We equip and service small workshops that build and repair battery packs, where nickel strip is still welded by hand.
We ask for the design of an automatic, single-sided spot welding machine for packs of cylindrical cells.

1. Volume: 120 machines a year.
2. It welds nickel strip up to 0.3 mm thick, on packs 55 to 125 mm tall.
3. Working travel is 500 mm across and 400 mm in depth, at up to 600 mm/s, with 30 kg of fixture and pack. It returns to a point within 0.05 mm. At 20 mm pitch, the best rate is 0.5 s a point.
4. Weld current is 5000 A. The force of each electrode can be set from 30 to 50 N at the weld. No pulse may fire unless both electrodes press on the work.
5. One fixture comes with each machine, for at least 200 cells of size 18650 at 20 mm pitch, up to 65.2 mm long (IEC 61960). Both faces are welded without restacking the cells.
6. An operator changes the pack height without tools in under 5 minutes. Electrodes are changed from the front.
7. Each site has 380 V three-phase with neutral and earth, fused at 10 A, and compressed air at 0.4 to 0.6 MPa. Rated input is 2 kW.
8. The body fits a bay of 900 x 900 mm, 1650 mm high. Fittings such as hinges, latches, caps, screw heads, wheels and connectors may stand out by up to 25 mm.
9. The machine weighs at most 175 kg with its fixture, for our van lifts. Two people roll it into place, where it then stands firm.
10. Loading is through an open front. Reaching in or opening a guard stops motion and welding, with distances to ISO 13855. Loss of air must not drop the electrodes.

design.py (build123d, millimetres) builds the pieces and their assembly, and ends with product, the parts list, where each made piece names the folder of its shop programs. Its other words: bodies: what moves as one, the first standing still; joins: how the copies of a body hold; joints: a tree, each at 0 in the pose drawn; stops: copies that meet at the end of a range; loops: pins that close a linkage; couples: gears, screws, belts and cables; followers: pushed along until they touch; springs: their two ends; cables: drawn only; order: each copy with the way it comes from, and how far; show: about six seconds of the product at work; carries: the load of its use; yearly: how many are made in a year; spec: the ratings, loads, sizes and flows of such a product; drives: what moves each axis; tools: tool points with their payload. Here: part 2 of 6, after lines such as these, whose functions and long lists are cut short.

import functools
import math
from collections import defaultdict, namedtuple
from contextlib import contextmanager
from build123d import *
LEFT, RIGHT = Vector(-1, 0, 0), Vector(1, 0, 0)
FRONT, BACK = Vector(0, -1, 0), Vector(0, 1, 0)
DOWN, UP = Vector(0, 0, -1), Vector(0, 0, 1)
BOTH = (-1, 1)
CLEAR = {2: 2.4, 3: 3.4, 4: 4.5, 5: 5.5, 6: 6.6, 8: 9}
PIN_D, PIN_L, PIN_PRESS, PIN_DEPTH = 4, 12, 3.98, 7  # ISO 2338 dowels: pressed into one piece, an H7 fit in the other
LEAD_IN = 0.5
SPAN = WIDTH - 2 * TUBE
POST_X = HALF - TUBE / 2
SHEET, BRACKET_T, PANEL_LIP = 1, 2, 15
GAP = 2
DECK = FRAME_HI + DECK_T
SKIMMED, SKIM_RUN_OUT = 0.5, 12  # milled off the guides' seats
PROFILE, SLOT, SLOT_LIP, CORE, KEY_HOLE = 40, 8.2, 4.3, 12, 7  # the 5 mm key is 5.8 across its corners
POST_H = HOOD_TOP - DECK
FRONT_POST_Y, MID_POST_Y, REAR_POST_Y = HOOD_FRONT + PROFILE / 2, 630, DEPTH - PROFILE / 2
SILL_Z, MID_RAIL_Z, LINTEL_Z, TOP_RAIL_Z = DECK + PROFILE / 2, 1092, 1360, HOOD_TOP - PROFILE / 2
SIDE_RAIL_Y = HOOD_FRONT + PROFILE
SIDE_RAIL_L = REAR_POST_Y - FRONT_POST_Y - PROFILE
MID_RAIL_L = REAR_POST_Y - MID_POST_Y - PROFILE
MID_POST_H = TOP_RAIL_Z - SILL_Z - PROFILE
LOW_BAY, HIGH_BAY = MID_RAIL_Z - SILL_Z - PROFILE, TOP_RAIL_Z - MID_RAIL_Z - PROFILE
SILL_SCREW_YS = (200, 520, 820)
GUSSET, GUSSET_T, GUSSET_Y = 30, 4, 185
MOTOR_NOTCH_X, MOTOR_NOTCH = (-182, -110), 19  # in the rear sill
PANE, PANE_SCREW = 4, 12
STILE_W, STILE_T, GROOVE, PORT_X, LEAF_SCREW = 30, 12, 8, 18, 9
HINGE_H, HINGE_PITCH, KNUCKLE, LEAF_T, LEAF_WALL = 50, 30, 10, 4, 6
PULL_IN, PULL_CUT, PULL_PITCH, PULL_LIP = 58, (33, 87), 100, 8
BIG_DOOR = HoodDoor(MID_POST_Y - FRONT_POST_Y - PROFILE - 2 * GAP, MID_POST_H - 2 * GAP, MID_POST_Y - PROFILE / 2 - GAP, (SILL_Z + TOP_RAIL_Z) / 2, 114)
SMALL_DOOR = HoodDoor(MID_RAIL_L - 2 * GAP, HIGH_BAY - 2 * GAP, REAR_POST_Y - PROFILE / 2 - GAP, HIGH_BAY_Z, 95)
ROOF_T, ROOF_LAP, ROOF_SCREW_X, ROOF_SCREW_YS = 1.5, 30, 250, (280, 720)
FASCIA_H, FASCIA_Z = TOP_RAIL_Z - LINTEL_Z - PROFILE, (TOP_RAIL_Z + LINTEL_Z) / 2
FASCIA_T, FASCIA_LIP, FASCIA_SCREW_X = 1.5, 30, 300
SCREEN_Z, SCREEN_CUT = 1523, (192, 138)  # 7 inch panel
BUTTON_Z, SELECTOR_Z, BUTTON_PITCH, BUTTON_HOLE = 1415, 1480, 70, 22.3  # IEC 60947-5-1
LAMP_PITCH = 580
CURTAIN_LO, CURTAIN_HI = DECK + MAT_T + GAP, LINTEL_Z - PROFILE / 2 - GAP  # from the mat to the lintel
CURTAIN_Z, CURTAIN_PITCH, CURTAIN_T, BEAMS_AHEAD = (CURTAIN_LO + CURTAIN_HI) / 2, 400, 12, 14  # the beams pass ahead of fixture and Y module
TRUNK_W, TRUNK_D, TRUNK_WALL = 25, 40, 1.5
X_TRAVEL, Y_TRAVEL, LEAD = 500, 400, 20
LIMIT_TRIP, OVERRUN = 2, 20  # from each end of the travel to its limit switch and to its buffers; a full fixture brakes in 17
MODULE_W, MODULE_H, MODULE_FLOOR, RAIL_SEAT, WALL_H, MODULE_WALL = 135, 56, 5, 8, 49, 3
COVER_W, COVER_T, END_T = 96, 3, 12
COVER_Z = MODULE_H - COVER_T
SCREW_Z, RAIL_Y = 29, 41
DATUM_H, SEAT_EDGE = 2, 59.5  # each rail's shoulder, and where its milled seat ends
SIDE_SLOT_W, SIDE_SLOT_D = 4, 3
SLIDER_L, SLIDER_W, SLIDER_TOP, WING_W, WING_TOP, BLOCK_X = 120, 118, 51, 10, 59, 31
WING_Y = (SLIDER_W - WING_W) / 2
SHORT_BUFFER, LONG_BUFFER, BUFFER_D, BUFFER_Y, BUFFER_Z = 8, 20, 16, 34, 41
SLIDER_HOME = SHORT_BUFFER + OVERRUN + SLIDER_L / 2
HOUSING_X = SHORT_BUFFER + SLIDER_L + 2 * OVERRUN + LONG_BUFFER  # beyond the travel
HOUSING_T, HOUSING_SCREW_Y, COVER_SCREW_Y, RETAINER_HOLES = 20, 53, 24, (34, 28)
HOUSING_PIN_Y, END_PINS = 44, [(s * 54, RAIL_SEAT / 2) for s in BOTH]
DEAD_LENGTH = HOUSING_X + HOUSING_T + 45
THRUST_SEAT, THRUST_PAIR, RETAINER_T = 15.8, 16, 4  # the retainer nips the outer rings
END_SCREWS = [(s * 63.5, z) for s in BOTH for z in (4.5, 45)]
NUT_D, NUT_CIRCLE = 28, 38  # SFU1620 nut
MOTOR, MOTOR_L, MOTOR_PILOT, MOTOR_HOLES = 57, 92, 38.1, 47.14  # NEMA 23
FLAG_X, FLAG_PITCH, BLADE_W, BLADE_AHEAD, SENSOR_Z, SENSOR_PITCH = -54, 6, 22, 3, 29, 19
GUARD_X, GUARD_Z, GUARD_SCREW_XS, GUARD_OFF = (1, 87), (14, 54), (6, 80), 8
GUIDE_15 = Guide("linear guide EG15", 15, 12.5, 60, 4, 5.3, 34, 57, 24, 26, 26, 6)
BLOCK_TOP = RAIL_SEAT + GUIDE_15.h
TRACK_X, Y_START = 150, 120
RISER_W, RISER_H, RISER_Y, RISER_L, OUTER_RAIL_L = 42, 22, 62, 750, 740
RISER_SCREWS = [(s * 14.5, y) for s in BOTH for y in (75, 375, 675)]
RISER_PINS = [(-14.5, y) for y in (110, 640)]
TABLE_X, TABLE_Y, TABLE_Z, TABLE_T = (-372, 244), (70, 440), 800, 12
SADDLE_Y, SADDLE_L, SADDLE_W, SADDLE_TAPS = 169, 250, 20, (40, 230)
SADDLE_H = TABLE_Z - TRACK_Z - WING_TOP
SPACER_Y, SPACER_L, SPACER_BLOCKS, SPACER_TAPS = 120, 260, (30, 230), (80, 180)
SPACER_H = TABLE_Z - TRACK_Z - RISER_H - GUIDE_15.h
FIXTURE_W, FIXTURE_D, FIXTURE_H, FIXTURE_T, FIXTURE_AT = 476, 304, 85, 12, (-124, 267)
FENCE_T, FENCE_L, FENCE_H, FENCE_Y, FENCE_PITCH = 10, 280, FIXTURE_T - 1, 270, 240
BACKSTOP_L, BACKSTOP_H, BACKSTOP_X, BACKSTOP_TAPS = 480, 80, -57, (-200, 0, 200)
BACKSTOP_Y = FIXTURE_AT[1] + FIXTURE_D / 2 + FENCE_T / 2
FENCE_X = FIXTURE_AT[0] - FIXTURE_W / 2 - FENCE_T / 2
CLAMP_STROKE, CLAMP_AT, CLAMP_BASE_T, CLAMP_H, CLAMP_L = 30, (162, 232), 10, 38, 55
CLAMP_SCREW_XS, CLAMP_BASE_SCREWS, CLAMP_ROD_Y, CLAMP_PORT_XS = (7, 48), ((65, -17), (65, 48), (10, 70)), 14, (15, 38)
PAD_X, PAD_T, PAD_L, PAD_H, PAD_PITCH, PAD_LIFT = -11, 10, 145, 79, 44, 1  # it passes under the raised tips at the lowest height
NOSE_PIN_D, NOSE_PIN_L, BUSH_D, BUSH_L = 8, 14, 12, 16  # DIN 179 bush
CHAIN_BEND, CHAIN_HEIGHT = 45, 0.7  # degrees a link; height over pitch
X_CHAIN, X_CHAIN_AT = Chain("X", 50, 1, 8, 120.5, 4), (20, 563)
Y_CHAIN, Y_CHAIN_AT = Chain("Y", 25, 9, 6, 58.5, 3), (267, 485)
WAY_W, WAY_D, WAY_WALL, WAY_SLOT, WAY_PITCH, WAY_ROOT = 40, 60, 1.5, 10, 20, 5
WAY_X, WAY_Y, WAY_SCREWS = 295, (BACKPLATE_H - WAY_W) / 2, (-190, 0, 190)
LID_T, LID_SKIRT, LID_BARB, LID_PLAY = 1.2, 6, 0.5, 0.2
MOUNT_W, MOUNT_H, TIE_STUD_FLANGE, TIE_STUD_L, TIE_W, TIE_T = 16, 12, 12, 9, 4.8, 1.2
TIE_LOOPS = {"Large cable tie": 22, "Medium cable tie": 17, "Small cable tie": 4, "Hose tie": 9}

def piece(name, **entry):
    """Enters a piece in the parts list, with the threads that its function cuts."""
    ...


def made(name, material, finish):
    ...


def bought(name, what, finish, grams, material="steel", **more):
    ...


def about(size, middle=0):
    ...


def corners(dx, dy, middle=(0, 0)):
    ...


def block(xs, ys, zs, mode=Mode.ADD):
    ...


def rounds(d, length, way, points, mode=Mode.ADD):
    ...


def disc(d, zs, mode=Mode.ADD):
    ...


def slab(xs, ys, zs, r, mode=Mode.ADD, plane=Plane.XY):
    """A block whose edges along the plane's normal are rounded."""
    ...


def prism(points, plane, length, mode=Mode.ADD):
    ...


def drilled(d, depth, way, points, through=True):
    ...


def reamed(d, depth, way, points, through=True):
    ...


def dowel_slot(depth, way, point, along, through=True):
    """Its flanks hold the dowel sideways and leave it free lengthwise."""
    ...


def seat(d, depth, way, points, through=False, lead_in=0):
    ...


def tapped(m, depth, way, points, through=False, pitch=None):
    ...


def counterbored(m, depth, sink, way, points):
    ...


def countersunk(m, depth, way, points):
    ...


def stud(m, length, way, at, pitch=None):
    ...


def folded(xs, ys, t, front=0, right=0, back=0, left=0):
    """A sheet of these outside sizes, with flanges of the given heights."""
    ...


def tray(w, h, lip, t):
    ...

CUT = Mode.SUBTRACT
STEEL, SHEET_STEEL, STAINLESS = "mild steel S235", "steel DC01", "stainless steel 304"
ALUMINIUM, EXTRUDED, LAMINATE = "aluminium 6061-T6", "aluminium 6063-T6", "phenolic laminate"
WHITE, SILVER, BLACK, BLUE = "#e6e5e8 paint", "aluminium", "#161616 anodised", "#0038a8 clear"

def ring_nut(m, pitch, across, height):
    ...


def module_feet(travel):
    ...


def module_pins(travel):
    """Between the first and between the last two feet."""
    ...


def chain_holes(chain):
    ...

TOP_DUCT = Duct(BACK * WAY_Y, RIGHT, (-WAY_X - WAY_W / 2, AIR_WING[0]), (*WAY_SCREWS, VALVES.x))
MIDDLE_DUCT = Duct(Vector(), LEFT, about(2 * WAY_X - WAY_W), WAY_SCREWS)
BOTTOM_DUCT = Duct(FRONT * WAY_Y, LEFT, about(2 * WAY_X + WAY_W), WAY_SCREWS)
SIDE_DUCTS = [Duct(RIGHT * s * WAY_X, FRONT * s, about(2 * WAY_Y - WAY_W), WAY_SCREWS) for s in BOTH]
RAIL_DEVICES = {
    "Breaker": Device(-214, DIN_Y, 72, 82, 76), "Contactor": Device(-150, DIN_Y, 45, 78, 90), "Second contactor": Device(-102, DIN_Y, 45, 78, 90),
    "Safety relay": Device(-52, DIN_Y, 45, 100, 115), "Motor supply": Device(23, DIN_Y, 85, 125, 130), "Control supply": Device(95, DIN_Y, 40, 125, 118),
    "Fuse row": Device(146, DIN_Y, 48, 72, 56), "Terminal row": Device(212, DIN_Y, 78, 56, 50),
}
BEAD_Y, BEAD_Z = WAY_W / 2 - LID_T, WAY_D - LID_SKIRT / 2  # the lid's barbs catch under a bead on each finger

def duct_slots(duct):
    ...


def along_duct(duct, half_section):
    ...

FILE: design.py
def wiring_duct(duct, gaps=()):
    """Along x. At the gaps the fingers of its inner wall are broken out."""
    side, neck, tip, shoulder = WAY_W / 2, BEAD_Y - LID_BARB, WAY_D - LID_T, WAY_D - LID_SKIRT
    outside = [(side, 0), (side, shoulder - 2), (neck, shoulder), (neck, BEAD_Z), (BEAD_Y, BEAD_Z), (BEAD_Y, tip - 1), (neck, tip)]
    inside = [(neck - WAY_WALL, tip), (neck - WAY_WALL, shoulder - 1), (side - WAY_WALL, shoulder - 3), (side - WAY_WALL, WAY_WALL)]
    with BuildPart() as channel:
        along_duct(duct, outside + inside)
        with Locations(*((x, 0, WAY_ROOT + WAY_D / 2) for x in duct_slots(duct))):
            Box(WAY_SLOT, 2 * WAY_W, WAY_D, mode=CUT)
        for x in gaps:
            block(about(WAY_W, x), (-WAY_W, 0), (WAY_ROOT, WAY_D), CUT)
        drilled(CLEAR[4], WAY_WALL, UP, [(x, 0) for x in duct.screws])
    return channel.part


def duct_lid(duct):
    rim, catch, barb = WAY_D - LID_SKIRT, BEAD_Z - LID_PLAY, BEAD_Y - LID_BARB
    with BuildPart() as lid:
        along_duct(duct, [(BEAD_Y, WAY_D - LID_T), (BEAD_Y, catch), (barb, catch), (barb, rim + 1.5), (BEAD_Y, rim), (WAY_W / 2, rim), (WAY_W / 2, WAY_D)])
    return lid.part


def duct_stock(name, what, grams_a_metre, duct):
    length = duct.ends[1] - duct.ends[0]
    return bought(name, f"{what}, cut to {length:g}", "light grey plastic", round(grams_a_metre * length / 1000), "PVC")


SLOTTED, CLIP_ON = ("slotted wiring duct 40 x 60", 310), ("clip-on lid for 40 wiring duct", 90)


@duct_stock("Top duct", *SLOTTED, TOP_DUCT)
def make_top_duct():
    return wiring_duct(TOP_DUCT, (*about(2 * WAY_X), WAY_PITCH * round(RAIL_DEVICES["Breaker"].x / WAY_PITCH)))  # side ducts and mains cable


@duct_stock("Middle duct", *SLOTTED, MIDDLE_DUCT)
def make_middle_duct():
    return wiring_duct(MIDDLE_DUCT)


@duct_stock("Bottom duct", *SLOTTED, BOTTOM_DUCT)
def make_bottom_duct():
    return wiring_duct(BOTTOM_DUCT, about(2 * WAY_X))


@duct_stock("Side duct", *SLOTTED, SIDE_DUCTS[0])
def make_side_duct():
    return wiring_duct(SIDE_DUCTS[0], [MIDDLE_DUCT.at.Y])


@duct_stock("Top duct lid", *CLIP_ON, TOP_DUCT)
def make_top_duct_lid():
    return duct_lid(TOP_DUCT)


@duct_stock("Middle duct lid", *CLIP_ON, MIDDLE_DUCT)
def make_middle_duct_lid():
    return duct_lid(MIDDLE_DUCT)


@duct_stock("Bottom duct lid", *CLIP_ON, BOTTOM_DUCT)
def make_bottom_duct_lid():
    return duct_lid(BOTTOM_DUCT)


@duct_stock("Side duct lid", *CLIP_ON, SIDE_DUCTS[0])
def make_side_duct_lid():
    return duct_lid(SIDE_DUCTS[0])


@bought("Tie stud", "weld stud M4 x 10, wide flange", "steel", 1.8)
def make_tie_stud():
    with BuildPart() as part:
        disc(TIE_STUD_FLANGE, (0, 1))
        stud(4, TIE_STUD_L, UP, (0, 0, 1))
    return part.part


def cable_tie(name):  # the tie is drawn as one with its mount
    """The mount is screwed down onto its stud's flange; the loom runs along x."""
    loop = TIE_LOOPS[name]
    middle = [(-TIE_W / 2, 0, MOUNT_H + TIE_T / 2 + loop / 2)]
    with BuildPart() as tie:
        slab(about(MOUNT_W), about(MOUNT_W), (1, MOUNT_H), 3)
        rounds(loop + 2 * TIE_T, TIE_W, RIGHT, middle)
        rounds(loop, TIE_W, RIGHT, middle, CUT)
        tapped(4, TIE_STUD_L + 1, UP, [(0, 0, 1)], through=True)
    return tie.part


@bought("Large cable tie", "tie mount for an M4 stud, with cable tie 4.8 x 200", "black plastic", 4.5, "PA6")
def make_large_cable_tie():
    return cable_tie("Large cable tie")


@bought("Medium cable tie", "tie mount for an M4 stud, with cable tie 4.8 x 160", "black plastic", 4.2, "PA6")
def make_medium_cable_tie():
    return cable_tie("Medium cable tie")


@bought("Small cable tie", "tie mount for an M4 stud, with cable tie 4.8 x 100", "black plastic", 3.8, "PA6")
def make_small_cable_tie():
    return cable_tie("Small cable tie")


@bought("Hose tie", "tie mount for an M4 stud, with cable tie 4.8 x 120", "black plastic", 4, "PA6")
def make_hose_tie():
    return cable_tie("Hose tie")


# ---------------------------------------------------------------- Hood

def slot_profile(length, tapped_ends=True):
    """40 x 40 profile with four 8 mm slots, along z from 0."""
    face, lip = PROFILE / 2, PROFILE / 2 - SLOT_LIP
    flank = [(CORE / 2 - 1.5, CORE / 2), (10.3, 11.8), (10.3, face - 1.8), (6, face - 1.8), (6, lip), (SLOT / 2, lip), (SLOT / 2, face)]
    with BuildSketch(mode=Mode.PRIVATE) as section:
        RectangleRounded(PROFILE, PROFILE, 2)
        with PolarLocations(0, 4):
            Polygon(*flank, *((-x, y) for x, y in reversed(flank)), align=None, mode=CUT)
        with GridLocations(30.4, 30.4, 2, 2):
            Rectangle(6, 6, mode=CUT)
        Circle(3.4, mode=CUT)
    extrude(section.sketch, length)
    if tapped_ends:
        tapped(8, 20, UP, [(0, 0, 0)])
        tapped(8, 20, DOWN, [(0, 0, length)])


def key_holes(way, heights):
    """Holes through the core, by which a key reaches a screw in the far slot."""
    drilled(KEY_HOLE, CORE, way, [UP * z - way * CORE / 2 for z in heights])


@made("Front post", EXTRUDED, SILVER)
def make_front_post():
    with BuildPart() as post:
        slot_profile(POST_H, tapped_ends=False)
        key_holes(RIGHT, [z - DECK for z in (LINTEL_Z, TOP_RAIL_Z)])
        key_holes(BACK, [z - DECK for z in (SILL_Z, TOP_RAIL_Z)])
    return post.part


@made("Rear post", EXTRUDED, SILVER)
def make_rear_post():
    with BuildPart() as post:
        slot_profile(POST_H, tapped_ends=False)
        for way in (RIGHT, BACK):
            key_holes(way, [z - DECK for z in (SILL_Z, MID_RAIL_Z, TOP_RAIL_Z)])
    return post.part


@made("Middle post", EXTRUDED, SILVER)
def make_middle_post():
    with BuildPart() as post:
        slot_profile(MID_POST_H)
        key_holes(BACK, [MID_RAIL_Z - DECK - PROFILE])
    return post.part


@made("Sill", EXTRUDED, SILVER)
def make_sill():
    with BuildPart() as sill:
        slot_profile(SIDE_RAIL_L)
        key_holes(BACK, [y - SIDE_RAIL_Y for y in (MID_POST_Y, *SILL_SCREW_YS)])
    return sill.part


@made("Top rail", EXTRUDED, SILVER)
def make_top_rail():
    with BuildPart() as rail:
        slot_profile(SIDE_RAIL_L)
        key_holes(BACK, [MID_POST_Y - SIDE_RAIL_Y])
    return rail.part


@made("Middle rail", EXTRUDED, SILVER)
def make_middle_rail():
    with BuildPart() as rail:
        slot_profile(MID_RAIL_L)
    return rail.part


@made("Cross rail", EXTRUDED, SILVER)
def make_cross_rail():
    with BuildPart() as rail:
        slot_profile(SPAN)
    return rail.part


MOTOR_NOTCH_ZS = [SPAN / 2 + x for x in MOTOR_NOTCH_X]


@made("Rear sill", EXTRUDED, SILVER)
def make_rear_sill():
    with BuildPart() as sill:
        slot_profile(SPAN)
        block((-PROFILE / 2, MOTOR_NOTCH - PROFILE / 2), about(PROFILE), MOTOR_NOTCH_ZS, CUT)  # for the Y motor's end
    return sill.part


@bought("Sill gusset", "die-cast angle bracket 30 x 30 for slot profile", "dark grey paint", 20, "aluminium")
def make_sill_gusset():
    with BuildPart() as gusset:
        prism([(0, 0), (GUSSET, 0), (GUSSET, GUSSET_T), (GUSSET_T, GUSSET), (0, GUSSET)], Plane.XZ.offset(-GUSSET / 2), GUSSET)
        block((GUSSET_T, GUSSET), about(GUSSET - 6), (GUSSET_T, GUSSET), CUT)
        drilled(CLEAR[5], GUSSET_T, UP, [(PROFILE / 2, 0, 0)])
        drilled(CLEAR[5], GUSSET_T, RIGHT, [(0, 0, PROFILE / 2)])
    return gusset.part


@bought("Post cap", "end cap for 40 x 40 profile", "light grey plastic", 6, "PA6")
def make_post_cap():
    with BuildPart() as cap:
        slab(about(PROFILE), about(PROFILE), (0, 3), 2)
        chamfer(cap.edges().group_by(Axis.Z)[-1], 0.8)
        disc(6.85, (-10, 0))  # a ribbed pin
    return cap.part


def hammer_foot():
    """Goes into a profile's slot, which runs along x under z = 0, and locks by a quarter turn."""
    with BuildSketch(Plane.XY.offset(-SLOT_LIP), mode=Mode.PRIVATE) as hammer:
        Circle(8.5)
        Rectangle(SLOT - 0.2, 17, mode=Mode.INTERSECT)
    extrude(hammer.sketch, -4)
    disc(SLOT - 0.3, (-SLOT_LIP, -1))


@bought("Slot nut", "hammer nut for slot 8, M5", "zinc steel", 4)
def make_slot_nut():
    with BuildPart() as nut:
        hammer_foot()
        tapped(5, SLOT_LIP + 3, DOWN, [(0, 0, -1)], through=True)
    return nut.part


@bought("Double slot nut", "slot nut 8, 2 x M5", "zinc steel", 24)
def make_double_slot_nut():
    with BuildPart() as nut:
        block(about(HINGE_PITCH + 14), about(15), (-SLOT_LIP - 4, -SLOT_LIP))
        block(about(HINGE_PITCH + 14), about(SLOT - 0.2), (-SLOT_LIP, -1))
        tapped(5, SLOT_LIP + 3, DOWN, [(x, 0, -1) for x in about(HINGE_PITCH)], through=True)
    return nut.part


@bought("Pane block", "panel mounting clip for slot 8, M4 nut", "grey plastic", 12, "PA6-GF30")
def make_pane_block():
    with BuildPart() as clip:
        hammer_foot()
        disc(SLOT - 0.3, (-1, 0))
        block(about(20), (-8, PROFILE / 2 - PANE), (0, 22))
        tapped(4, 10, FRONT, [(0, PROFILE / 2 - PANE, PANE_SCREW)])
    return clip.part


def pane_fixings(w, h, on_rails, on_posts, sill=True):
    """Where a bay of w x h holds its pane: points on the bay's rim, each with the way into the bay."""
    rails = [(Vector(x, s * h / 2), FRONT * s) for x in on_rails for s in (BOTH if sill else (1,))]
    return rails + [(Vector(s * w / 2, y), LEFT * s) for y in on_posts for s in BOTH]


SIDE_FIXINGS = pane_fixings(MID_RAIL_L, LOW_BAY, (0,), (-108, 108))
LOW_FIXINGS = pane_fixings(SPAN, LOW_BAY, (-240, 240), (0,))
HIGH_FIXINGS = pane_fixings(SPAN, HIGH_BAY, (0,), (-200, 200), sill=False)


def fixed_pane(w, h, fixings):
    with BuildPart() as pane:
        slab(about(w - GAP), about(h - GAP), (0, PANE), 2)
        drilled(5.5, PANE, UP, [at + way * PANE_SCREW for at, way in fixings])
    return pane.part


@made("Side pane", "acrylic", BLUE)
def make_side_pane():
    return fixed_pane(MID_RAIL_L, LOW_BAY, SIDE_FIXINGS)


@made("Lower rear pane", "acrylic", BLUE)
def make_lower_rear_pane():
    return fixed_pane(SPAN, LOW_BAY, LOW_FIXINGS)


@made("Upper rear pane", "acrylic", BLUE)
def make_upper_rear_pane():
    return fixed_pane(SPAN, HIGH_BAY, HIGH_FIXINGS)


def door_profile(length):
    """Glazing profile along y: outer edge on x = 0, outer face on z = 0."""
    with BuildSketch(Plane.XZ, mode=Mode.PRIVATE) as section:
        with Locations((STILE_W / 2, -STILE_T / 2)):
            RectangleRounded(STILE_W, STILE_T, 0.8)
        with Locations((STILE_W - GROOVE / 2, -STILE_T / 2)):
            Rectangle(GROOVE, PANE + 0.4, mode=CUT)
        with Locations((LEAF_SCREW, -LEAF_WALL)):
            Rectangle(11, STILE_T - LEAF_WALL - 1.5, align=(Align.CENTER, Align.MAX), mode=CUT)
        with Locations((PORT_X, -STILE_T / 2)):
            Circle(1.65, mode=CUT)
    extrude(section.sketch, length / 2, both=True)


def hinge_ys(door):
    return about(door.h - 2 * door.hinge_in)


def door_stile(door, hinged):
    with BuildPart() as stile:
        door_profile(door.h)
        countersunk(4, STILE_W, RIGHT, [(0, y, -STILE_T / 2) for y in about(door.h - 2 * PORT_X)])
        if hinged:
            tapped(4, LEAF_WALL, DOWN, [(LEAF_SCREW, y, 0) for middle in hinge_ys(door) for y in about(HINGE_PITCH, middle)], through=True)
    return stile.part


def door_rail(door):
    length = door.w - 2 * STILE_W
    with BuildPart() as rail:
        door_profile(length)
        for s in BOTH:
            tapped(4, 13, FRONT * s, [(PORT_X, s * length / 2, -STILE_T / 2)])
    return rail.part


def door_pane(door):
    edge = STILE_W - GROOVE + 0.8  # room to grow when warm
    with BuildPart() as pane:
        slab((edge, door.w - edge), about(door.h - 2 * edge), (0, PANE), 2)
        slab(about(PULL_CUT[0], door.w - PULL_IN), about(PULL_CUT[1]), (0, PANE), 3, CUT)
        drilled(4, PANE, UP, [(door.w - PULL_IN, y) for y in about(PULL_PITCH)])
    return pane.part


@made("Long hinge stile", EXTRUDED, SILVER)
def make_long_hinge_stile():
    return door_stile(BIG_DOOR, True)


@made("Long stile", EXTRUDED, SILVER)
def make_long_stile():
    return door_stile(BIG_DOOR, False)


@made("Long door rail", EXTRUDED, SILVER)
def make_long_door_rail():
    return door_rail(BIG_DOOR)


@made("Long door pane", "acrylic", BLUE)
def make_long_door_pane():
    return door_pane(BIG_DOOR)


@made("Short hinge stile", EXTRUDED, SILVER)
def make_short_hinge_stile():
    return door_stile(SMALL_DOOR, True)


@made("Short stile", EXTRUDED, SILVER)
def make_short_stile():
    return door_stile(SMALL_DOOR, False)


@made("Short door rail", EXTRUDED, SILVER)
def make_short_door_rail():
    return door_rail(SMALL_DOOR)


@made("Short door pane", "acrylic", BLUE)
def make_short_door_pane():
    return door_pane(SMALL_DOOR)


@bought("Door pull", "recessed pull 110 x 44 with a finger lip", SILVER, 45, "aluminium")
def make_door_pull():
    recess = PULL_CUT[0] - 4
    with BuildPart() as pull:
        slab(about(44), about(110), (0, 4), 3)
        chamfer(pull.edges().group_by(Axis.Z)[-1], 1)
        slab(about(PULL_CUT[0] - 1), about(PULL_CUT[1] - 1), (-16, 0), 3)
        slab(about(recess), about(PULL_CUT[1] - 5), (-14.5, 2), 3, CUT)
        slab((-recess / 2, recess / 2 - PULL_LIP), about(PULL_CUT[1] - 5), (2, 4), 3, CUT)
        tapped(3, 4, UP, [(0, y) for y in about(PULL_PITCH)], through=True)
    return pull.part


BUTT_HINGE = "butt hinge 50 mm for slot profile"
POST_LEAF_X, DOOR_LEAF_X = -(PROFILE + GAP) / 2, LEAF_SCREW + GAP / 2


@bought("Post leaf", BUTT_HINGE, "chrome", 30, "zinc")
def make_post_leaf():
    with BuildPart() as leaf:
        slab((POST_LEAF_X - 8, -1), about(HINGE_H), (0, LEAF_T), 2)
        rounds(KNUCKLE - 0.4, HINGE_H, BACK, [(0, -HINGE_H / 2, KNUCKLE / 2)])
        for y in about(20):
            block(about(KNUCKLE + 1), about(10.1, y), (0, KNUCKLE), CUT)
        rounds(4, HINGE_H, BACK, [(0, -HINGE_H / 2, KNUCKLE / 2)])
        countersunk(5, LEAF_T, DOWN, [(POST_LEAF_X, y, LEAF_T) for y in about(HINGE_PITCH)])
    return leaf.part


@bought("Door leaf", BUTT_HINGE, "chrome", 22, "zinc")
def make_door_leaf():
    with BuildPart() as leaf:
        slab((KNUCKLE / 2 + 0.2, DOOR_LEAF_X + 8), about(HINGE_H), (0, LEAF_T), 2)
        for y in about(20):
            block((1, KNUCKLE), about(10, y), (0, LEAF_T))
            rounds(KNUCKLE - 0.4, 10, BACK, [(0, y - 5, KNUCKLE / 2)])
        rounds(4.1, HINGE_H, BACK, [(0, -HINGE_H / 2, KNUCKLE / 2)], CUT)
        countersunk(4, LEAF_T, DOWN, [(DOOR_LEAF_X, y, LEAF_T) for y in about(HINGE_PITCH)])
    return leaf.part


STRIKE_T = 1.5


@bought("Door catch", "coded two-channel safety door switch 24 V with an 18 N magnetic catch", "black plastic", 25, "PA6")
def make_door_catch():
    with BuildPart() as catch:
        block(about(40), (-10, PROFILE / 2 - STILE_T - STRIKE_T), (0, 20))
        block(about(40), about(SLOT - 0.2), (-0.8, 0))
        drilled(CLEAR[5], 21, DOWN, [(0, 0, 20)])
    return catch.part


@bought("Strike plate", "self-adhesive strike plate with coded tag", "zinc steel", 7)
def make_strike_plate():
    with BuildPart() as plate:
        slab(about(16), about(40), (0, STRIKE_T), 2)
    return plate.part


ROOF_SCREWS = [(s * ROOF_SCREW_X, y) for s in BOTH for y in (FRONT_POST_Y, REAR_POST_Y)] + [(s * POST_X, y) for s in BOTH for y in ROOF_SCREW_YS]


@made("Roof", "aluminium 5052-H32", WHITE)
def make_roof():
    with BuildPart() as roof:
        with BuildSketch():
            with Locations((0, (FRONT_POST_Y + REAR_POST_Y) / 2)):
                Rectangle(SPAN + 2 * ROOF_LAP, SIDE_RAIL_L - GAP)
                Rectangle(SPAN - GAP, SIDE_RAIL_L + 2 * ROOF_LAP)
        extrude(amount=ROOF_T)
        drilled(6.5, ROOF_T, UP, ROOF_SCREWS)
    return roof.part


BUTTON_XS = [BUTTON_PITCH * k for k in range(-2, 3)]

SELECTOR_XS = (BUTTON_XS[0], BUTTON_XS[-1])


@made("Fascia", SHEET_STEEL, "#f6f5f7 paint")
def make_fascia():
    with BuildPart() as fascia:
        tray(SPAN - GAP, FASCIA_H, FASCIA_LIP, FASCIA_T)
        slab(about(SCREEN_CUT[0]), about(SCREEN_CUT[1], FASCIA_Z - SCREEN_Z), (0, FASCIA_T), 1, CUT)
        drilled(BUTTON_HOLE, FASCIA_T, UP, [(x, FASCIA_Z - BUTTON_Z) for x in BUTTON_XS] + [(x, FASCIA_Z - SELECTOR_Z) for x in SELECTOR_XS])
        for s in BOTH:
            drilled(6, FASCIA_T, FRONT * s, [(x, s * FASCIA_H / 2, PROFILE / 2) for x in about(2 * FASCIA_SCREW_X)])
    return fascia.part


TOUCHSCREEN = "touchscreen 7 inch 24 V 8 W"
SCREEN_CLIPS = corners(SCREEN_CUT[0] - 20, 90)


@bought("Touchscreen", TOUCHSCREEN, "#3c3d3c plastic", 520, "ABS")
def make_touchscreen():
    with BuildPart() as screen:
        slab(about(203), about(147), (0, 6), 5)
        chamfer(screen.edges().group_by(Axis.Z)[-1], 1.5)
        block(about(155), about(87, 2), (4, 6), CUT)
        slab(about(SCREEN_CUT[0] - 0.4), about(SCREEN_CUT[1] - 0.4), (-30, 0), 2)
        block(about(32, 50), about(13, -40), (-36, -30))  # socket
        tapped(4, 9, UP, [(x, y, -30) for x, y in SCREEN_CLIPS])
    return screen.part


@bought("Screen clip", "rear clip for a panel instrument", "zinc steel", 10)
def make_screen_clip():
    with BuildPart() as clip:
        block((-6, 14), about(14), (-32, -30))
        block((12, 14), about(14), (-30, -FASCIA_T))
        drilled(CLEAR[4], 2, UP, [(0, 0, -32)])
    return clip.part


@bought("Touchscreen glass", TOUCHSCREEN, "#b9bdb8 plastic", 40, "PET")
def make_touchscreen_glass():
    with BuildPart() as glass:
        block(about(155), about(87, 2), (4, 5))
    return glass.part


OPERATOR = "22 mm panel switch 24 V with contact block"


@bought("Switch body", OPERATOR, "black plastic", 35, "PA6")
def make_switch_body():
    with BuildPart() as body:
        disc(30, (0, 9))
        chamfer(body.edges().group_by(Axis.Z)[-1], 1.5)
        disc(21.2, (4, 9), CUT)
        slab(about(24), about(22), (4, 6), 7, CUT)
        stud(22, 14, DOWN, (0, 0, 0), 1)
        block(about(15), about(15), (-45, -14))
    return body.part


@bought("Switch nut", "ring nut M22 x 1", "black plastic", 3, "PA6")
def make_switch_nut():
    return ring_nut(22, 1, 27, 6)


def operator_foot():
    slab(about(23.8), about(21.8), (4, 5.9), 7)


def button_cap():
    with BuildPart() as cap:
        disc(21, (4, 12))
        fillet(cap.edges().group_by(Axis.Z)[-1], 1.5)
        operator_foot()
    return cap.part


@bought("Start button", OPERATOR, "#12a874 plastic", 3, "PC")
def make_start_button():
    return button_cap()


@bought("Stop button", OPERATOR, "#e2472c plastic", 3, "PC")
def make_stop_button():
    return button_cap()


@bought("Step button", OPERATOR, "white plastic", 3, "PC")
def make_step_button():
    return button_cap()


@bought("Reset button", OPERATOR, "#f0c814 plastic", 3, "PC")
def make_reset_button():
    return button_cap()


@bought("Selector knob", OPERATOR, "black plastic", 6, "PA6")
def make_selector_knob():
    with BuildPart() as knob:
        disc(21, (4, 14))
        slab(about(7), about(25), (11, 26), 3)
        operator_foot()
    return knob.part


@bought("Selector ring", OPERATOR, "chrome", 4, "zinc")
def make_selector_ring():
    with BuildPart() as ring:
        disc(27, (9, 11))
        disc(21.2, (9, 11), CUT)
    return ring.part


@bought("Emergency stop", OPERATOR, "#a3141c plastic", 14, "PA6")
def make_emergency_stop():
    with BuildPart() as mushroom:
        disc(40, (20, 32))
        fillet(mushroom.edges().group_by(Axis.Z)[-1], 5)
        disc(21, (4, 20))
        operator_foot()
    return mushroom.part


@bought("Stop collar", OPERATOR, "#f0b400 plastic", 3, "PA6")
def make_stop_collar():
    with BuildPart() as collar:
        disc(31, (9, 20))
        disc(21.2, (9, 20), CUT)
    return collar.part


@bought("Work lamp", "LED bar lamp 24 V 8 W", "white plastic", 220, "aluminium")
def make_work_lamp():
    with BuildPart() as lamp:
        slab(about(LAMP_PITCH + 20), about(26), (0, 2), 3)
        block(about(LAMP_PITCH - 20), about(26), (2, 20))
        fillet(lamp.edges().filter_by(Axis.X).group_by(Axis.Z)[-1], 9)
        drilled(CLEAR[5], 2, UP, [(x, 0) for x in about(LAMP_PITCH)])
    return lamp.part


@bought("Light curtain", "slim type 4 safety light curtain 24 V 3 W, 600 field, beams at 10 pitch, with blanking; sender or receiver", SILVER, 290, "aluminium")
def make_light_curtain():  # flat on a front post's inner face
    """Only the beams that riser, table plate and handle cross are blanked, which leaves slits of 35, 16 and 26."""
    length = CURTAIN_HI - CURTAIN_LO
    with BuildPart() as bar:
        slab(about(length), (-6.5, 19), (0, CURTAIN_T), 2)
        block(about(length - 6), about(6, BEAMS_AHEAD), (CURTAIN_T - 0.5, CURTAIN_T), CUT)  # the lenses' window
        counterbored(5, CURTAIN_T, 6, DOWN, [(x, 0, CURTAIN_T) for x in about(CURTAIN_PITCH)])
    return bar.part


TRUNK_SCREWS = {"Post trunking": (SILL_Z, MID_RAIL_Z, TOP_RAIL_Z), "Roof trunking": about(550), "Short trunking": about(340)}


def trunking(name, open_end=0):  # its clip-on lid is drawn as one with it
    xs = TRUNK_SCREWS[name]
    ends = (xs[0] - 14, xs[-1] + 14)
    with BuildPart() as duct:
        block(ends, about(TRUNK_W), (0, TRUNK_D))
        block(ends, about(TRUNK_W - 2 * TRUNK_WALL), (TRUNK_WALL, TRUNK_D - TRUNK_WALL), CUT)
        if open_end:
            block((ends[1] - open_end, ends[1]), about(TRUNK_W), (TRUNK_D / 2, TRUNK_D), CUT)
        rounds(11, TRUNK_WALL, DOWN, [(x, 0, TRUNK_D) for x in xs], CUT)
        drilled(CLEAR[5], TRUNK_WALL, UP, [(x, 0) for x in xs])
    return duct.part


@bought("Post trunking", "cable trunking 25 x 40", "dark grey plastic", 230, "PVC")
def make_post_trunking():
    return trunking("Post trunking", open_end=60)


@bought("Roof trunking", "cable trunking 25 x 40", "dark grey plastic", 150, "PVC")
def make_roof_trunking():
    return trunking("Roof trunking")


@bought("Short trunking", "cable trunking 25 x 40", "dark grey plastic", 95, "PVC")
def make_short_trunking():
    return trunking("Short trunking")


# ---------------------------------------------------------------- Linear modules

def rail_holes(guide, length):
    count = int((length - guide.pitch / 2) // guide.pitch) + 1
    return [length / 2 + guide.pitch * (k - (count - 1) / 2) for k in range(count)]


def guide_rail(guide, length):
    with BuildPart() as rail:
        block((0, length), about(guide.rail_w), (0, guide.rail_h))
        for y in about(guide.rail_w):
            block((0, length), about(guide.rail_w / 6, y), about(guide.rail_h / 5, 0.7 * guide.rail_h), CUT)
        counterbored(guide.m, guide.rail_h, guide.sink, DOWN, [(x, 0, guide.rail_h) for x in rail_holes(guide, length)])
    return rail.part


def guide_block(guide):
    play = 0.06
    with BuildPart() as runner:
        block(about(0.7 * guide.length), about(guide.w), (guide.h / 5, guide.h))
        block(about(guide.length), about(guide.w - 1), (guide.h / 5, guide.h - 0.5))  # end caps and wipers
        block(about(guide.length), about(guide.rail_w + play), (0, guide.rail_h + play), CUT)
        for y in about(guide.rail_w):
            block(about(guide.length), about(guide.rail_w / 6 - play, y), about(guide.rail_h / 5 - play, 0.7 * guide.rail_h))
        tapped(guide.m, guide.thread, DOWN, [(x, y, guide.h) for x, y in corners(guide.along, guide.across)])
    return runner.part


def module_rail_length(travel):
    return travel + 2 * SLIDER_HOME


def sensor_xs(travel):
    """Near limit, home, far limit."""
    blade, trip = SLIDER_HOME + FLAG_X + BLADE_AHEAD, BLADE_W / 2 + LIMIT_TRIP
    return blade - trip, blade - trip + 30, blade + travel + trip


DATUM_Y = RAIL_Y - GUIDE_15.rail_w / 2


def base_section(stock=0):
    """The extrusion has stock on its underside and on the rails' seats and shoulders."""
    edge, inside, raw = MODULE_W / 2, MODULE_W / 2 - MODULE_WALL, RAIL_SEAT + SKIMMED
    low, high = about(SIDE_SLOT_W, SENSOR_Z)
    wall = [(edge, -stock), (edge, low), (edge - SIDE_SLOT_D, low), (edge - SIDE_SLOT_D, high), (edge, high), (edge, WALL_H), (edge - 7.5, WALL_H), (edge - 7.5, WALL_H - 8),
            (inside - SIDE_SLOT_D, WALL_H - 10), (inside - SIDE_SLOT_D, low - 1), (inside, low - 4), (inside, raw + 2), (inside - 2, raw)]
    milled = [] if stock else [(SEAT_EDGE, raw), (SEAT_EDGE, RAIL_SEAT)]
    half = wall + milled + [(DATUM_Y + stock, RAIL_SEAT + stock), (DATUM_Y + stock, RAIL_SEAT + DATUM_H), (30, RAIL_SEAT + DATUM_H), (28, MODULE_FLOOR)]
    return half + [(-y, z) for y, z in reversed(half)]


def module_base(travel, side, guard_xs=()):
    length, housing = travel + DEAD_LENGTH, travel + HOUSING_X + HOUSING_T / 2
    slot_taps = [x for middle in sensor_xs(travel) for x in about(SENSOR_PITCH, middle)] + list(guard_xs)
    tail_pin, motor_pin = module_pins(travel)
    with BuildPart() as base:
        prism(base_section(), Plane.YZ, length)
        tapped(4, RAIL_SEAT, DOWN, [(x, s * RAIL_Y, RAIL_SEAT) for s in BOTH for x in rail_holes(GUIDE_15, module_rail_length(travel))], through=True)
        tapped(5, RAIL_SEAT, DOWN, [(housing, s * HOUSING_SCREW_Y, RAIL_SEAT) for s in BOTH], through=True)
        reamed(PIN_PRESS, RAIL_SEAT, DOWN, [(housing, s * HOUSING_PIN_Y, RAIL_SEAT) for s in BOTH])
        drilled(CLEAR[5], MODULE_FLOOR, DOWN, [(x, y, MODULE_FLOOR) for x, y in module_feet(travel)])
        reamed(PIN_D, MODULE_FLOOR, DOWN, [(*motor_pin, MODULE_FLOOR)])  # at the screw's fixed end
        dowel_slot(MODULE_FLOOR, DOWN, (*tail_pin, MODULE_FLOOR), RIGHT)
        for x, way in ((0, RIGHT), (length, LEFT)):
            tapped(3, 10, way, [(x, y, z) for y, z in END_SCREWS])
            reamed(PIN_PRESS, PIN_DEPTH, way, [(x, y, z) for y, z in END_PINS], through=False)
        tapped(3, MODULE_WALL, FRONT * side, [(x, side * (MODULE_W / 2 - SIDE_SLOT_D), SENSOR_Z) for x in slot_taps], through=True)
    return base.part


def cover_screws(travel):
    return [(x, s * COVER_SCREW_Y) for x in (-END_T / 2, travel + HOUSING_X + HOUSING_T / 2) for s in BOTH]


def module_cover(travel):
    half = [(COVER_W / 2, 0), (COVER_W / 2, 1.5), (COVER_W / 2 - 14, COVER_T)]
    with BuildPart() as cover:
        prism(half + [(-y, z) for y, z in reversed(half)], Plane.YZ.offset(-END_T), travel + DEAD_LENGTH + END_T - 0.5)
        drilled(CLEAR[3], COVER_T, DOWN, [(x, y, COVER_T) for x, y in cover_screws(travel)])
    return cover.part


@made("X base", EXTRUDED, SILVER)
def make_x_base():
    return module_base(X_TRAVEL, 1)


@made("Y base", EXTRUDED, SILVER)
def make_y_base():
    return module_base(Y_TRAVEL, -1, GUARD_SCREW_XS)


@made("X cover", EXTRUDED, SILVER)
def make_x_cover():
    return module_cover(X_TRAVEL)


@made("Y cover", EXTRUDED, SILVER)
def make_y_cover():
    return module_cover(Y_TRAVEL)


END_SINK = 4


@made("End plate", ALUMINIUM, SILVER)
def make_end_plate():
    with BuildPart() as plate:
        slab(about(MODULE_W), (0, COVER_Z), (-END_T, 0), 1.5, plane=Plane.YZ)
        slab(about(70), (-10, 2), (-END_T, 0), 5.5, CUT, Plane.YZ)
        rounds(6, END_T, LEFT, [(0, y, SENSOR_Z) for y in about(MODULE_W)], CUT)  # in line with the base's side slots
        seat(26, 9, LEFT, [(0, 0, SCREW_Z)], lead_in=LEAD_IN)  # H7, bearing 6000, floating
        reamed(PIN_D, PIN_DEPTH, LEFT, [(0, *END_PINS[0])], through=False)
        dowel_slot(PIN_DEPTH, LEFT, (0, *END_PINS[1]), BACK, through=False)
        counterbored(3, END_T, END_SINK, RIGHT, [(-END_T, y, z) for y, z in END_SCREWS])
        tapped(4, 7, LEFT, [(0, s * BUFFER_Y, BUFFER_Z) for s in BOTH])
        tapped(3, 7, DOWN, [(-END_T / 2, s * COVER_SCREW_Y, COVER_Z) for s in BOTH])
    return plate.part


@made("Motor plate", ALUMINIUM, SILVER)
def make_motor_plate():
    with BuildPart() as plate:
        slab(about(MODULE_W), (0, SCREW_Z + MOTOR / 2), (0, END_T), 1.5, plane=Plane.YZ)
        seat(MOTOR_PILOT, END_T, LEFT, [(END_T, 0, SCREW_Z)], through=True, lead_in=LEAD_IN)  # H7, NEMA 23 pilot
        reamed(PIN_D, END_T, LEFT, [(END_T, *END_PINS[0])])
        dowel_slot(END_T, LEFT, (END_T, *END_PINS[1]), BACK)
        counterbored(3, END_T, END_SINK, LEFT, [(END_T, y, z) for y, z in END_SCREWS])
        tapped(4, END_T, LEFT, [(END_T, y, z) for y, z in corners(MOTOR_HOLES, MOTOR_HOLES, (0, SCREW_Z))], through=True)
    return plate.part


HOUSING_SINK = 7


@made("Bearing housing", ALUMINIUM, SILVER)
def make_bearing_housing():
    with BuildPart() as housing:
        slab(about(SLIDER_W), (RAIL_SEAT, COVER_Z), (0, HOUSING_T), 1.5, plane=Plane.YZ)
        slab(about(80), (-5, RAIL_SEAT + DATUM_H + 1), (0, HOUSING_T), 5.5, CUT, Plane.YZ)  # over the rails' shoulders
        reamed(PIN_D, PIN_DEPTH, UP, [(HOUSING_T / 2, -HOUSING_PIN_Y, RAIL_SEAT)], through=False)
        dowel_slot(PIN_DEPTH, UP, (HOUSING_T / 2, HOUSING_PIN_Y, RAIL_SEAT), BACK, through=False)
        drilled(22, HOUSING_T, LEFT, [(HOUSING_T, 0, SCREW_Z)])
        seat(28, THRUST_SEAT, LEFT, [(HOUSING_T, 0, SCREW_Z)], lead_in=LEAD_IN)  # H7, a pair of 7001 bearings
        tapped(3, 8, LEFT, [(HOUSING_T, y, z) for y, z in corners(*RETAINER_HOLES, (0, SCREW_Z))])
        tapped(4, 7, RIGHT, [(0, s * BUFFER_Y, BUFFER_Z) for s in BOTH])
        counterbored(5, COVER_Z - RAIL_SEAT, HOUSING_SINK, DOWN, [(HOUSING_T / 2, s * HOUSING_SCREW_Y, COVER_Z) for s in BOTH])
        tapped(3, 7, DOWN, [(HOUSING_T / 2, s * COVER_SCREW_Y, COVER_Z) for s in BOTH])
    return housing.part


@made("Bearing retainer", STEEL, "zinc steel")
def make_bearing_retainer():
    with BuildPart() as retainer:
        slab(about(46), about(39), (0, RETAINER_T), 4)
        disc(23, (0, RETAINER_T), CUT)
        drilled(CLEAR[3], RETAINER_T, UP, corners(*RETAINER_HOLES))
    return retainer.part


BLOCK_SCREWS = [p for middle in corners(2 * BLOCK_X, 2 * RAIL_Y) for p in corners(GUIDE_15.along, GUIDE_15.across, middle)]
BLOCK_SCREW_Z = BLOCK_TOP + 11
NUT_SCREWS = corners(*[NUT_CIRCLE * math.cos(math.radians(45))] * 2)


@made("Slider", ALUMINIUM, BLACK)
def make_slider():
    with BuildPart() as slider:
        block(about(SLIDER_L), about(SLIDER_W), (BLOCK_TOP, WING_TOP))
        block(about(SLIDER_L), about(SLIDER_W - 2 * WING_W), (SLIDER_TOP, WING_TOP), CUT)  # the cover passes here
        block(about(SLIDER_L), about(44), (RAIL_SEAT + 1, BLOCK_TOP))
        drilled(18, SLIDER_L, LEFT, [(SLIDER_L / 2, 0, SCREW_Z)])
        seat(NUT_D, 46, LEFT, [(SLIDER_L / 2, 0, SCREW_Z)], lead_in=LEAD_IN)  # H7
        tapped(5, 12, LEFT, [(SLIDER_L / 2, y, SCREW_Z + z) for y, z in NUT_SCREWS])
        for top, outer in ((SLIDER_TOP, False), (WING_TOP, True)):
            counterbored(4, top - BLOCK_TOP, top - BLOCK_SCREW_Z, DOWN, [(x, y, top) for x, y in BLOCK_SCREWS if (abs(y) > RAIL_Y) == outer])
        tapped(5, 13, DOWN, [(x, y, WING_TOP) for x, y in corners(2 * BLOCK_X, 2 * WING_Y)])
        tapped(3, 7, DOWN, [(x, y, WING_TOP) for x, y in corners(FLAG_PITCH, 2 * WING_Y, (FLAG_X, 0))])
    return slider.part


def flag(side):
    with BuildPart() as part:
        folded(about(BLADE_W, -side * BLADE_AHEAD), (-4, MODULE_W / 2 + 3 - WING_Y), SHEET, back=18)
        block(about(2 * FLAG_PITCH), about(8), (0, SHEET))
        drilled(CLEAR[3], SHEET, UP, [(x, 0) for x in about(FLAG_PITCH)])
    return part.part


@made("X flag", STAINLESS, "stainless steel")
def make_x_flag():
    return flag(1)


@made("Y flag", STAINLESS, "stainless steel")
def make_y_flag():
    return flag(-1)


@bought("Limit sensor", "slotted optical switch 24 V", "light grey plastic", 6, "PBT-GF30")
def make_limit_sensor():
    with BuildPart() as sensor:
        slab(about(26), about(7), (0, 3), 2)
        block(about(12), (-8, 18), (0, 6.5))
        block(about(12), (9, 18), (1, 4), CUT)
        drilled(3.2, 3, UP, [(x, 0) for x in about(SENSOR_PITCH)])
    return sensor.part


@made("Sensor guard", STAINLESS, "stainless steel")
def make_sensor_guard():
    with BuildPart() as guard:
        slab(GUARD_X, GUARD_Z, (0, SHEET), 2)
        slab(about(16, sensor_xs(Y_TRAVEL)[0]), about(5, SENSOR_Z), (0, SHEET), 2, CUT)  # shows the limit switch's lamp
        drilled(CLEAR[3], SHEET, UP, [(x, SENSOR_Z) for x in GUARD_SCREW_XS])
    return guard.part


@bought("Guard spacer", "spacer sleeve 3.2 x 7 x 8", SILVER, 0.7, "aluminium")
def make_guard_spacer():
    return ring(3.2, 7, GUARD_OFF)


@bought("X rail", GUIDE_15.name, "steel", 840)
def make_x_rail():
    return guide_rail(GUIDE_15, module_rail_length(X_TRAVEL))


@bought("Y rail", GUIDE_15.name, "steel", 710)
def make_y_rail():
    return guide_rail(GUIDE_15, module_rail_length(Y_TRAVEL))


@bought("Outer rail", GUIDE_15.name, "steel", 925)
def make_outer_rail():
    return guide_rail(GUIDE_15, OUTER_RAIL_L)


@bought("Guide block", GUIDE_15.name, "steel", 150)
def make_guide_block():
    return guide_block(GUIDE_15)


BALL_SCREW = "ball screw SFU1620 C7, preloaded, ends machined to order"
SHOULDER_X = HOUSING_X + HOUSING_T - THRUST_SEAT  # beyond the travel
COUPLING_X, COUPLING_L = DEAD_LENGTH - 28, 32


def ball_screw(travel):
    shoulder = travel + SHOULDER_X
    with BuildPart() as screw:
        disc(10, (-8, travel + COUPLING_X + 14))
        chamfer(screw.edges().filter_by(GeomType.CIRCLE), 0.5)
        disc(14, (0, 2))
        disc(16, (2, shoulder))
        disc(12, (shoulder, shoulder + THRUST_PAIR))
        stud(12, 15, UP, (0, 0, shoulder + THRUST_PAIR), 1)
    return screw.part


@bought("X ball screw", BALL_SCREW, "steel", 1070)
def make_x_ball_screw():
    return ball_screw(X_TRAVEL)


@bought("Y ball screw", BALL_SCREW, "steel", 920)
def make_y_ball_screw():
    return ball_screw(Y_TRAVEL)


@bought("Ball nut", BALL_SCREW, "steel", 200)
def make_ball_nut():
    with BuildPart() as nut:
        with BuildSketch():
            Circle(24)
            Rectangle(48, 40, mode=Mode.INTERSECT)
        extrude(amount=10)
        disc(NUT_D - 0.04, (-45, 0))
        disc(16.1, (-45, 10), CUT)
        drilled(CLEAR[5], 10, UP, NUT_SCREWS + [(x, 0) for x in about(NUT_CIRCLE)])  # four of the six are used
    return nut.part


def ring(inside, outside, height):
    with BuildPart() as part:
        disc(outside, (0, height))
        disc(inside, (0, height), CUT)
    return part.part


@piece("Tail bearing inner", bought="BEARING 6000")
def make_tail_bearing_inner():
    return ring(10, 15.1, 8)


@piece("Tail bearing outer", bought="BEARING 6000")
def make_tail_bearing_outer():
    return ring(15.7, 26, 8)


@bought("Thrust bearing inner", "angular-contact ball bearing 7001", "steel", 8)
def make_thrust_bearing_inner():
    return ring(12, 18, 8)


@bought("Thrust bearing outer", "angular-contact ball bearing 7001", "steel", 14)
def make_thrust_bearing_outer():
    return ring(18.1, 28, 8)


@bought("Screw locknut", "bearing locknut RN12, M12 x 1", "blackened steel", 20)
def make_screw_locknut():
    with BuildPart() as nut:
        disc(17, (0, 6))
        slab(about(19), about(19), (6, 14), 4)
        tapped(12, 14, UP, [(0, 0, 0)], through=True, pitch=1)
    return nut.part


@bought("Coupling", "clamp disc coupling 26 x 32, bores 10 and 8", SILVER, 40, "aluminium")
def make_coupling():
    with BuildPart() as coupling:
        disc(26, (0, 13))
        disc(22, (13, COUPLING_L - 13))
        disc(26, (COUPLING_L - 13, COUPLING_L))
        disc(10, (0, COUPLING_L / 2), CUT)
        disc(8, (0, COUPLING_L), CUT)
    return coupling.part


STEPPER = "closed-loop stepper motor NEMA 23, 2 N m, 48 V 5 A, encoder 4000 counts"


@bought("Motor", STEPPER, "black paint", 950)
def make_motor():
    with BuildPart() as motor:
        slab(about(MOTOR), about(MOTOR), (0, MOTOR_L), 4)
        for x, y in corners(MOTOR, MOTOR):
            slab(about(20, x), about(20, y), (5, MOTOR_L), 4, CUT)
        disc(MOTOR_PILOT - 0.05, (-1.6, 0))
        disc(8.1, (-1.6, 6), CUT)
        disc(30.4, (5.9, 66.1), CUT)
        drilled(5, 5, UP, corners(MOTOR_HOLES, MOTOR_HOLES))
        block((MOTOR / 2, MOTOR / 2 + 8), about(16), (58, 88))  # motor and encoder sockets
    return motor.part


@bought("Motor rotor", STEPPER, "steel", 300)
def make_motor_rotor():
    with BuildPart() as rotor:
        disc(8, (-21, 6))
        disc(30, (6, 66))
    return rotor.part


def buffer(length):
    with BuildPart() as part:
        disc(BUFFER_D, (0, length))
        stud(4, 5.5, DOWN, (0, 0, 0))
    return part.part


@bought("Short buffer", "urethane buffer 16 x 8, M4 stud, 2 J", "black plastic", 4, "polyurethane")
def make_short_buffer():
    return buffer(SHORT_BUFFER)


@bought("Long buffer", "urethane buffer 16 x 20, M4 stud", "black plastic", 7, "polyurethane")
def make_long_buffer():
    return buffer(LONG_BUFFER)


def chain_link(chain, end=False):
    """A link from its eyes at the origin to its pins one pitch along x; as wide as its pitch. An end link is open on top and takes two screws."""
    p, h, t, pin = chain.pitch, CHAIN_HEIGHT * chain.pitch, 0.06 * chain.pitch, chain.pitch / 5
    with BuildPart() as link:
        with BuildSketch(Plane.XZ.offset(-p / 2)):  # outer cheek
            Circle(h / 2)
            Rectangle(0.62 * p, h, align=(Align.MIN, Align.CENTER))
            Circle(pin / 2 + 0.05, mode=CUT)
        extrude(amount=t)
        with BuildSketch(Plane.XZ.offset(-p / 2 + t + 0.1)):  # inner cheek
            with Locations((p, 0)):
                Circle(h / 2)
                Rectangle(0.62 * p, h, align=(Align.MAX, Align.CENTER))
        extrude(amount=t)
        block(about(0.24 * p, p / 2), (p / 2 - 2 * t, p / 2), about(h))
        rounds(pin, 2 * t, FRONT, [(p, p / 2, 0)])
        for s in (-1,) if end else BOTH:
            block(about(0.24 * p, p / 2), (0, p / 2), (s * h / 2, s * (h / 2 - t)))
        mirror(about=Plane.XZ)
        if end:
            drilled(CLEAR[chain.m], t, UP, [(x, y, -h / 2) for x, y in chain_holes(chain)])
    return link.part


@bought("X chain link", "cable chain 35 x 50, R60", "black plastic", 28, "PA6-GF30")
def make_x_chain_link():
    return chain_link(X_CHAIN)


@bought("X chain end", "cable chain 35 x 50, R60", "black plastic", 26, "PA6-GF30")
def make_x_chain_end():
    return chain_link(X_CHAIN, end=True)


@bought("Y chain link", "cable chain 18 x 25, R30", "black plastic", 4, "PA6-GF30")
def make_y_chain_link():
    return chain_link(Y_CHAIN)


@bought("Y chain end", "cable chain 18 x 25, R30", "black plastic", 4, "PA6-GF30")
def make_y_chain_end():
    return chain_link(Y_CHAIN, end=True)


# ---------------------------------------------------------------- Table, clamp and fixture

RISER_SINK, SPACER_SINK, SADDLE_SINK = 9.5, 6, 8
OUTER_RAIL_Y = (RISER_L - OUTER_RAIL_L) / 2
SADDLE_SCREW_YS = about(2 * BLOCK_X, Y_START + SLIDER_HOME - SADDLE_Y)
SPACER_SCREWS = [p for y in SPACER_BLOCKS for p in corners(GUIDE_15.across, GUIDE_15.along, (0, y))]
TABLE_SCREWS = [(x, SADDLE_Y + y) for x in about(2 * WING_Y, -TRACK_X) for y in SADDLE_TAPS] + [(TRACK_X, SPACER_Y + y) for y in SPACER_TAPS]
STOP_SCREWS = [(FENCE_X, y) for y in about(FENCE_PITCH, FENCE_Y)] + [(BACKSTOP_X + x, BACKSTOP_Y) for x in BACKSTOP_TAPS]
TOW_AT = (Y_CHAIN_AT[0], Y_CHAIN_AT[1] + (Y_CHAIN.upper - Y_CHAIN.lower + 0.5) * Y_CHAIN.pitch)
TOW_T, TOW_SCREW_XS = 4, (-55, -35)


@made("Riser", ALUMINIUM, SILVER)
def make_riser():
    top = RISER_H + DATUM_H
    with BuildPart() as riser:
        block(about(RISER_W), (0, RISER_L), (0, top))
        block((-GUIDE_15.rail_w / 2, GUIDE_15.rail_w / 2 + 0.5), (0, RISER_L), (RISER_H, top), CUT)  # the rail lies against the left shoulder
        counterbored(5, top, RISER_SINK + DATUM_H, DOWN, [(x, y, top) for x, y in RISER_SCREWS])
        reamed(PIN_PRESS, top, DOWN, [(x, y, top) for x, y in RISER_PINS])
        tapped(4, 9, DOWN, [(0, OUTER_RAIL_Y + y, RISER_H) for y in rail_holes(GUIDE_15, OUTER_RAIL_L)])
    return riser.part


@made("Table spacer", ALUMINIUM, SILVER)
def make_table_spacer():
    with BuildPart() as spacer:
        block(about(RISER_W), (0, SPACER_L), (0, SPACER_H))
        counterbored(4, SPACER_H, SPACER_SINK, DOWN, [(x, y, SPACER_H) for x, y in SPACER_SCREWS])
        tapped(5, 11, DOWN, [(0, y, SPACER_H) for y in SPACER_TAPS])
    return spacer.part


@made("Saddle", ALUMINIUM, SILVER)
def make_saddle():
    with BuildPart() as saddle:
        block(about(SADDLE_W), (0, SADDLE_L), (0, SADDLE_H))
        counterbored(5, SADDLE_H, SADDLE_SINK, DOWN, [(0, y, SADDLE_H) for y in SADDLE_SCREW_YS])
        tapped(5, 11, DOWN, [(0, y, SADDLE_H) for y in SADDLE_TAPS])
    return saddle.part


@made("Table", LAMINATE, "#9fd6c0 plastic")
def make_table():
    with BuildPart() as table:
        slab(TABLE_X, TABLE_Y, (0, TABLE_T), 6)
        countersunk(5, TABLE_T, DOWN, [(x, y, TABLE_T) for x, y in TABLE_SCREWS])
        drilled(CLEAR[5], TABLE_T, DOWN, [(x, y, TABLE_T) for x, y in STOP_SCREWS])
        tapped(5, TABLE_T, DOWN, [(CLAMP_AT[0] + x, CLAMP_AT[1] + y, TABLE_T) for x, y in CLAMP_BASE_SCREWS], through=True)
        tapped(4, TABLE_T, DOWN, [(TOW_AT[0] + x, TOW_AT[1], TABLE_T) for x in TOW_SCREW_XS], through=True)
    return table.part


@made("Tow plate", STEEL, "zinc steel")
def make_tow_plate():
    with BuildPart() as plate:
        slab((-63, 13), about(14), (0, TOW_T), 2)
        drilled(CLEAR[4], TOW_T, UP, [(x, 0) for x in TOW_SCREW_XS])
        tapped(Y_CHAIN.m, TOW_T, UP, [(across, 0) for _, across in chain_holes(Y_CHAIN)], through=True)
    return plate.part


@made("Fence", ALUMINIUM, SILVER)
def make_fence():
    with BuildPart() as fence:
        block(about(FENCE_T), about(FENCE_L), (0, FENCE_H))
        tapped(5, FENCE_H, UP, [(0, y) for y in about(FENCE_PITCH)], through=True)
    return fence.part


@made("Back stop", ALUMINIUM, SILVER)
def make_back_stop():
    with BuildPart() as stop:
        block(about(BACKSTOP_L), about(FENCE_T), (0, BACKSTOP_H))
        tapped(5, 11, UP, [(x, 0) for x in BACKSTOP_TAPS])
    return stop.part


@made("Clamp base", ALUMINIUM, SILVER)
def make_clamp_base():
    with BuildPart() as base:
        slab((-8, 140), (-37, 93), (0, CLAMP_BASE_T), 2)
        drilled(CLEAR[5], CLAMP_BASE_T, DOWN, [(x, y, CLAMP_BASE_T) for x, y in CLAMP_BASE_SCREWS])
        tapped(4, CLAMP_BASE_T, DOWN, [(x, 0, CLAMP_BASE_T) for x in CLAMP_SCREW_XS], through=True)
    return base.part


TWIN_CYLINDER = "twin-rod air cylinder 16 x 30 with throttles"


@bought("Clamp cylinder", TWIN_CYLINDER, SILVER, 260, "aluminium")
def make_clamp_cylinder():
    with BuildPart() as body:
        slab(about(CLAMP_L), (0, CLAMP_H), (0, CLAMP_L), 3, plane=Plane.YZ)
        for y, z in corners(CLAMP_L, 18, (0, CLAMP_H / 2)):
            block((0, CLAMP_L), about(6, y), about(4, z), CUT)  # switch grooves
        rounds(8.06, 8, RIGHT, [(0, s * CLAMP_ROD_Y, CLAMP_H / 2) for s in BOTH], CUT)
        rounds(16, CLAMP_STROKE + 11, RIGHT, [(7, s * CLAMP_ROD_Y, CLAMP_H / 2) for s in BOTH], CUT)
        drilled(CLEAR[4], CLAMP_H, UP, [(x, 0) for x in CLAMP_SCREW_XS])
        rounds(5, 4, BACK, [(x, -CLAMP_L / 2, CLAMP_H - 5) for x in (14, 31)], CUT)  # spare mounting holes
        block(about(16, CLAMP_L / 2), about(8, -CLAMP_L / 2), (0, 8), CUT)
        for d, height in ((10, 14), (6, 26)):
            rounds(d, height, UP, [(x, -CLAMP_ROD_Y, CLAMP_H) for x in CLAMP_PORT_XS])
        rounds(9, 14, BACK, [(x, -CLAMP_ROD_Y, CLAMP_H + 9) for x in CLAMP_PORT_XS])
    return body.part


@bought("Clamp piston", TWIN_CYLINDER, "steel", 90)
def make_clamp_piston():
    with BuildPart() as piston:
        block((PAD_X, -1), about(CLAMP_L - 1), (3, CLAMP_H - 3))
        rounds(8, CLAMP_STROKE + 10, RIGHT, [(-1, s * CLAMP_ROD_Y, CLAMP_H / 2) for s in BOTH])
        rounds(15.94, 10, RIGHT, [(CLAMP_STROKE + 8, s * CLAMP_ROD_Y, CLAMP_H / 2) for s in BOTH])
        tapped(5, 10, RIGHT, [(PAD_X, y, CLAMP_H / 2) for y in about(PAD_PITCH)], through=True)
    return piston.part


PAD_DROP = CLAMP_BASE_T + CLAMP_H / 2 - PAD_LIFT
NOSE_PIN_UP = FIXTURE_H / 2 - PAD_LIFT - PAD_DROP  # at half the fixture's height, so that it fits either way up

@made("Clamp pad", ALUMINIUM, SILVER)
def make_clamp_pad():
    with BuildPart() as pad:
        slab(about(PAD_L), (-PAD_DROP, PAD_H - PAD_DROP), (0, PAD_T), 2)
        countersunk(5, PAD_T, DOWN, [(x, 0, PAD_T) for x in about(PAD_PITCH)])
        tapped(6, PAD_T, DOWN, [(0, NOSE_PIN_UP, PAD_T)], through=True)
    return pad.part


@bought("Clamp pin", "hardened locating pin 8 mm, tapered nose, M6 stud", "steel", 7)
def make_clamp_pin():
    """Its taper draws the fixture onto the back stop, and its shank then locks it along the table."""
    r, taper = NOSE_PIN_D / 2 - 0.015, 6
    with BuildPart() as pin:
        with BuildSketch(Plane.XZ):
            Polygon((0, 0), (r, 0), (r, NOSE_PIN_L - taper), (r - 2, NOSE_PIN_L), (0, NOSE_PIN_L), align=None)
        revolve()
        stud(6, 9, DOWN, (0, 0, 0))
    return pin.part
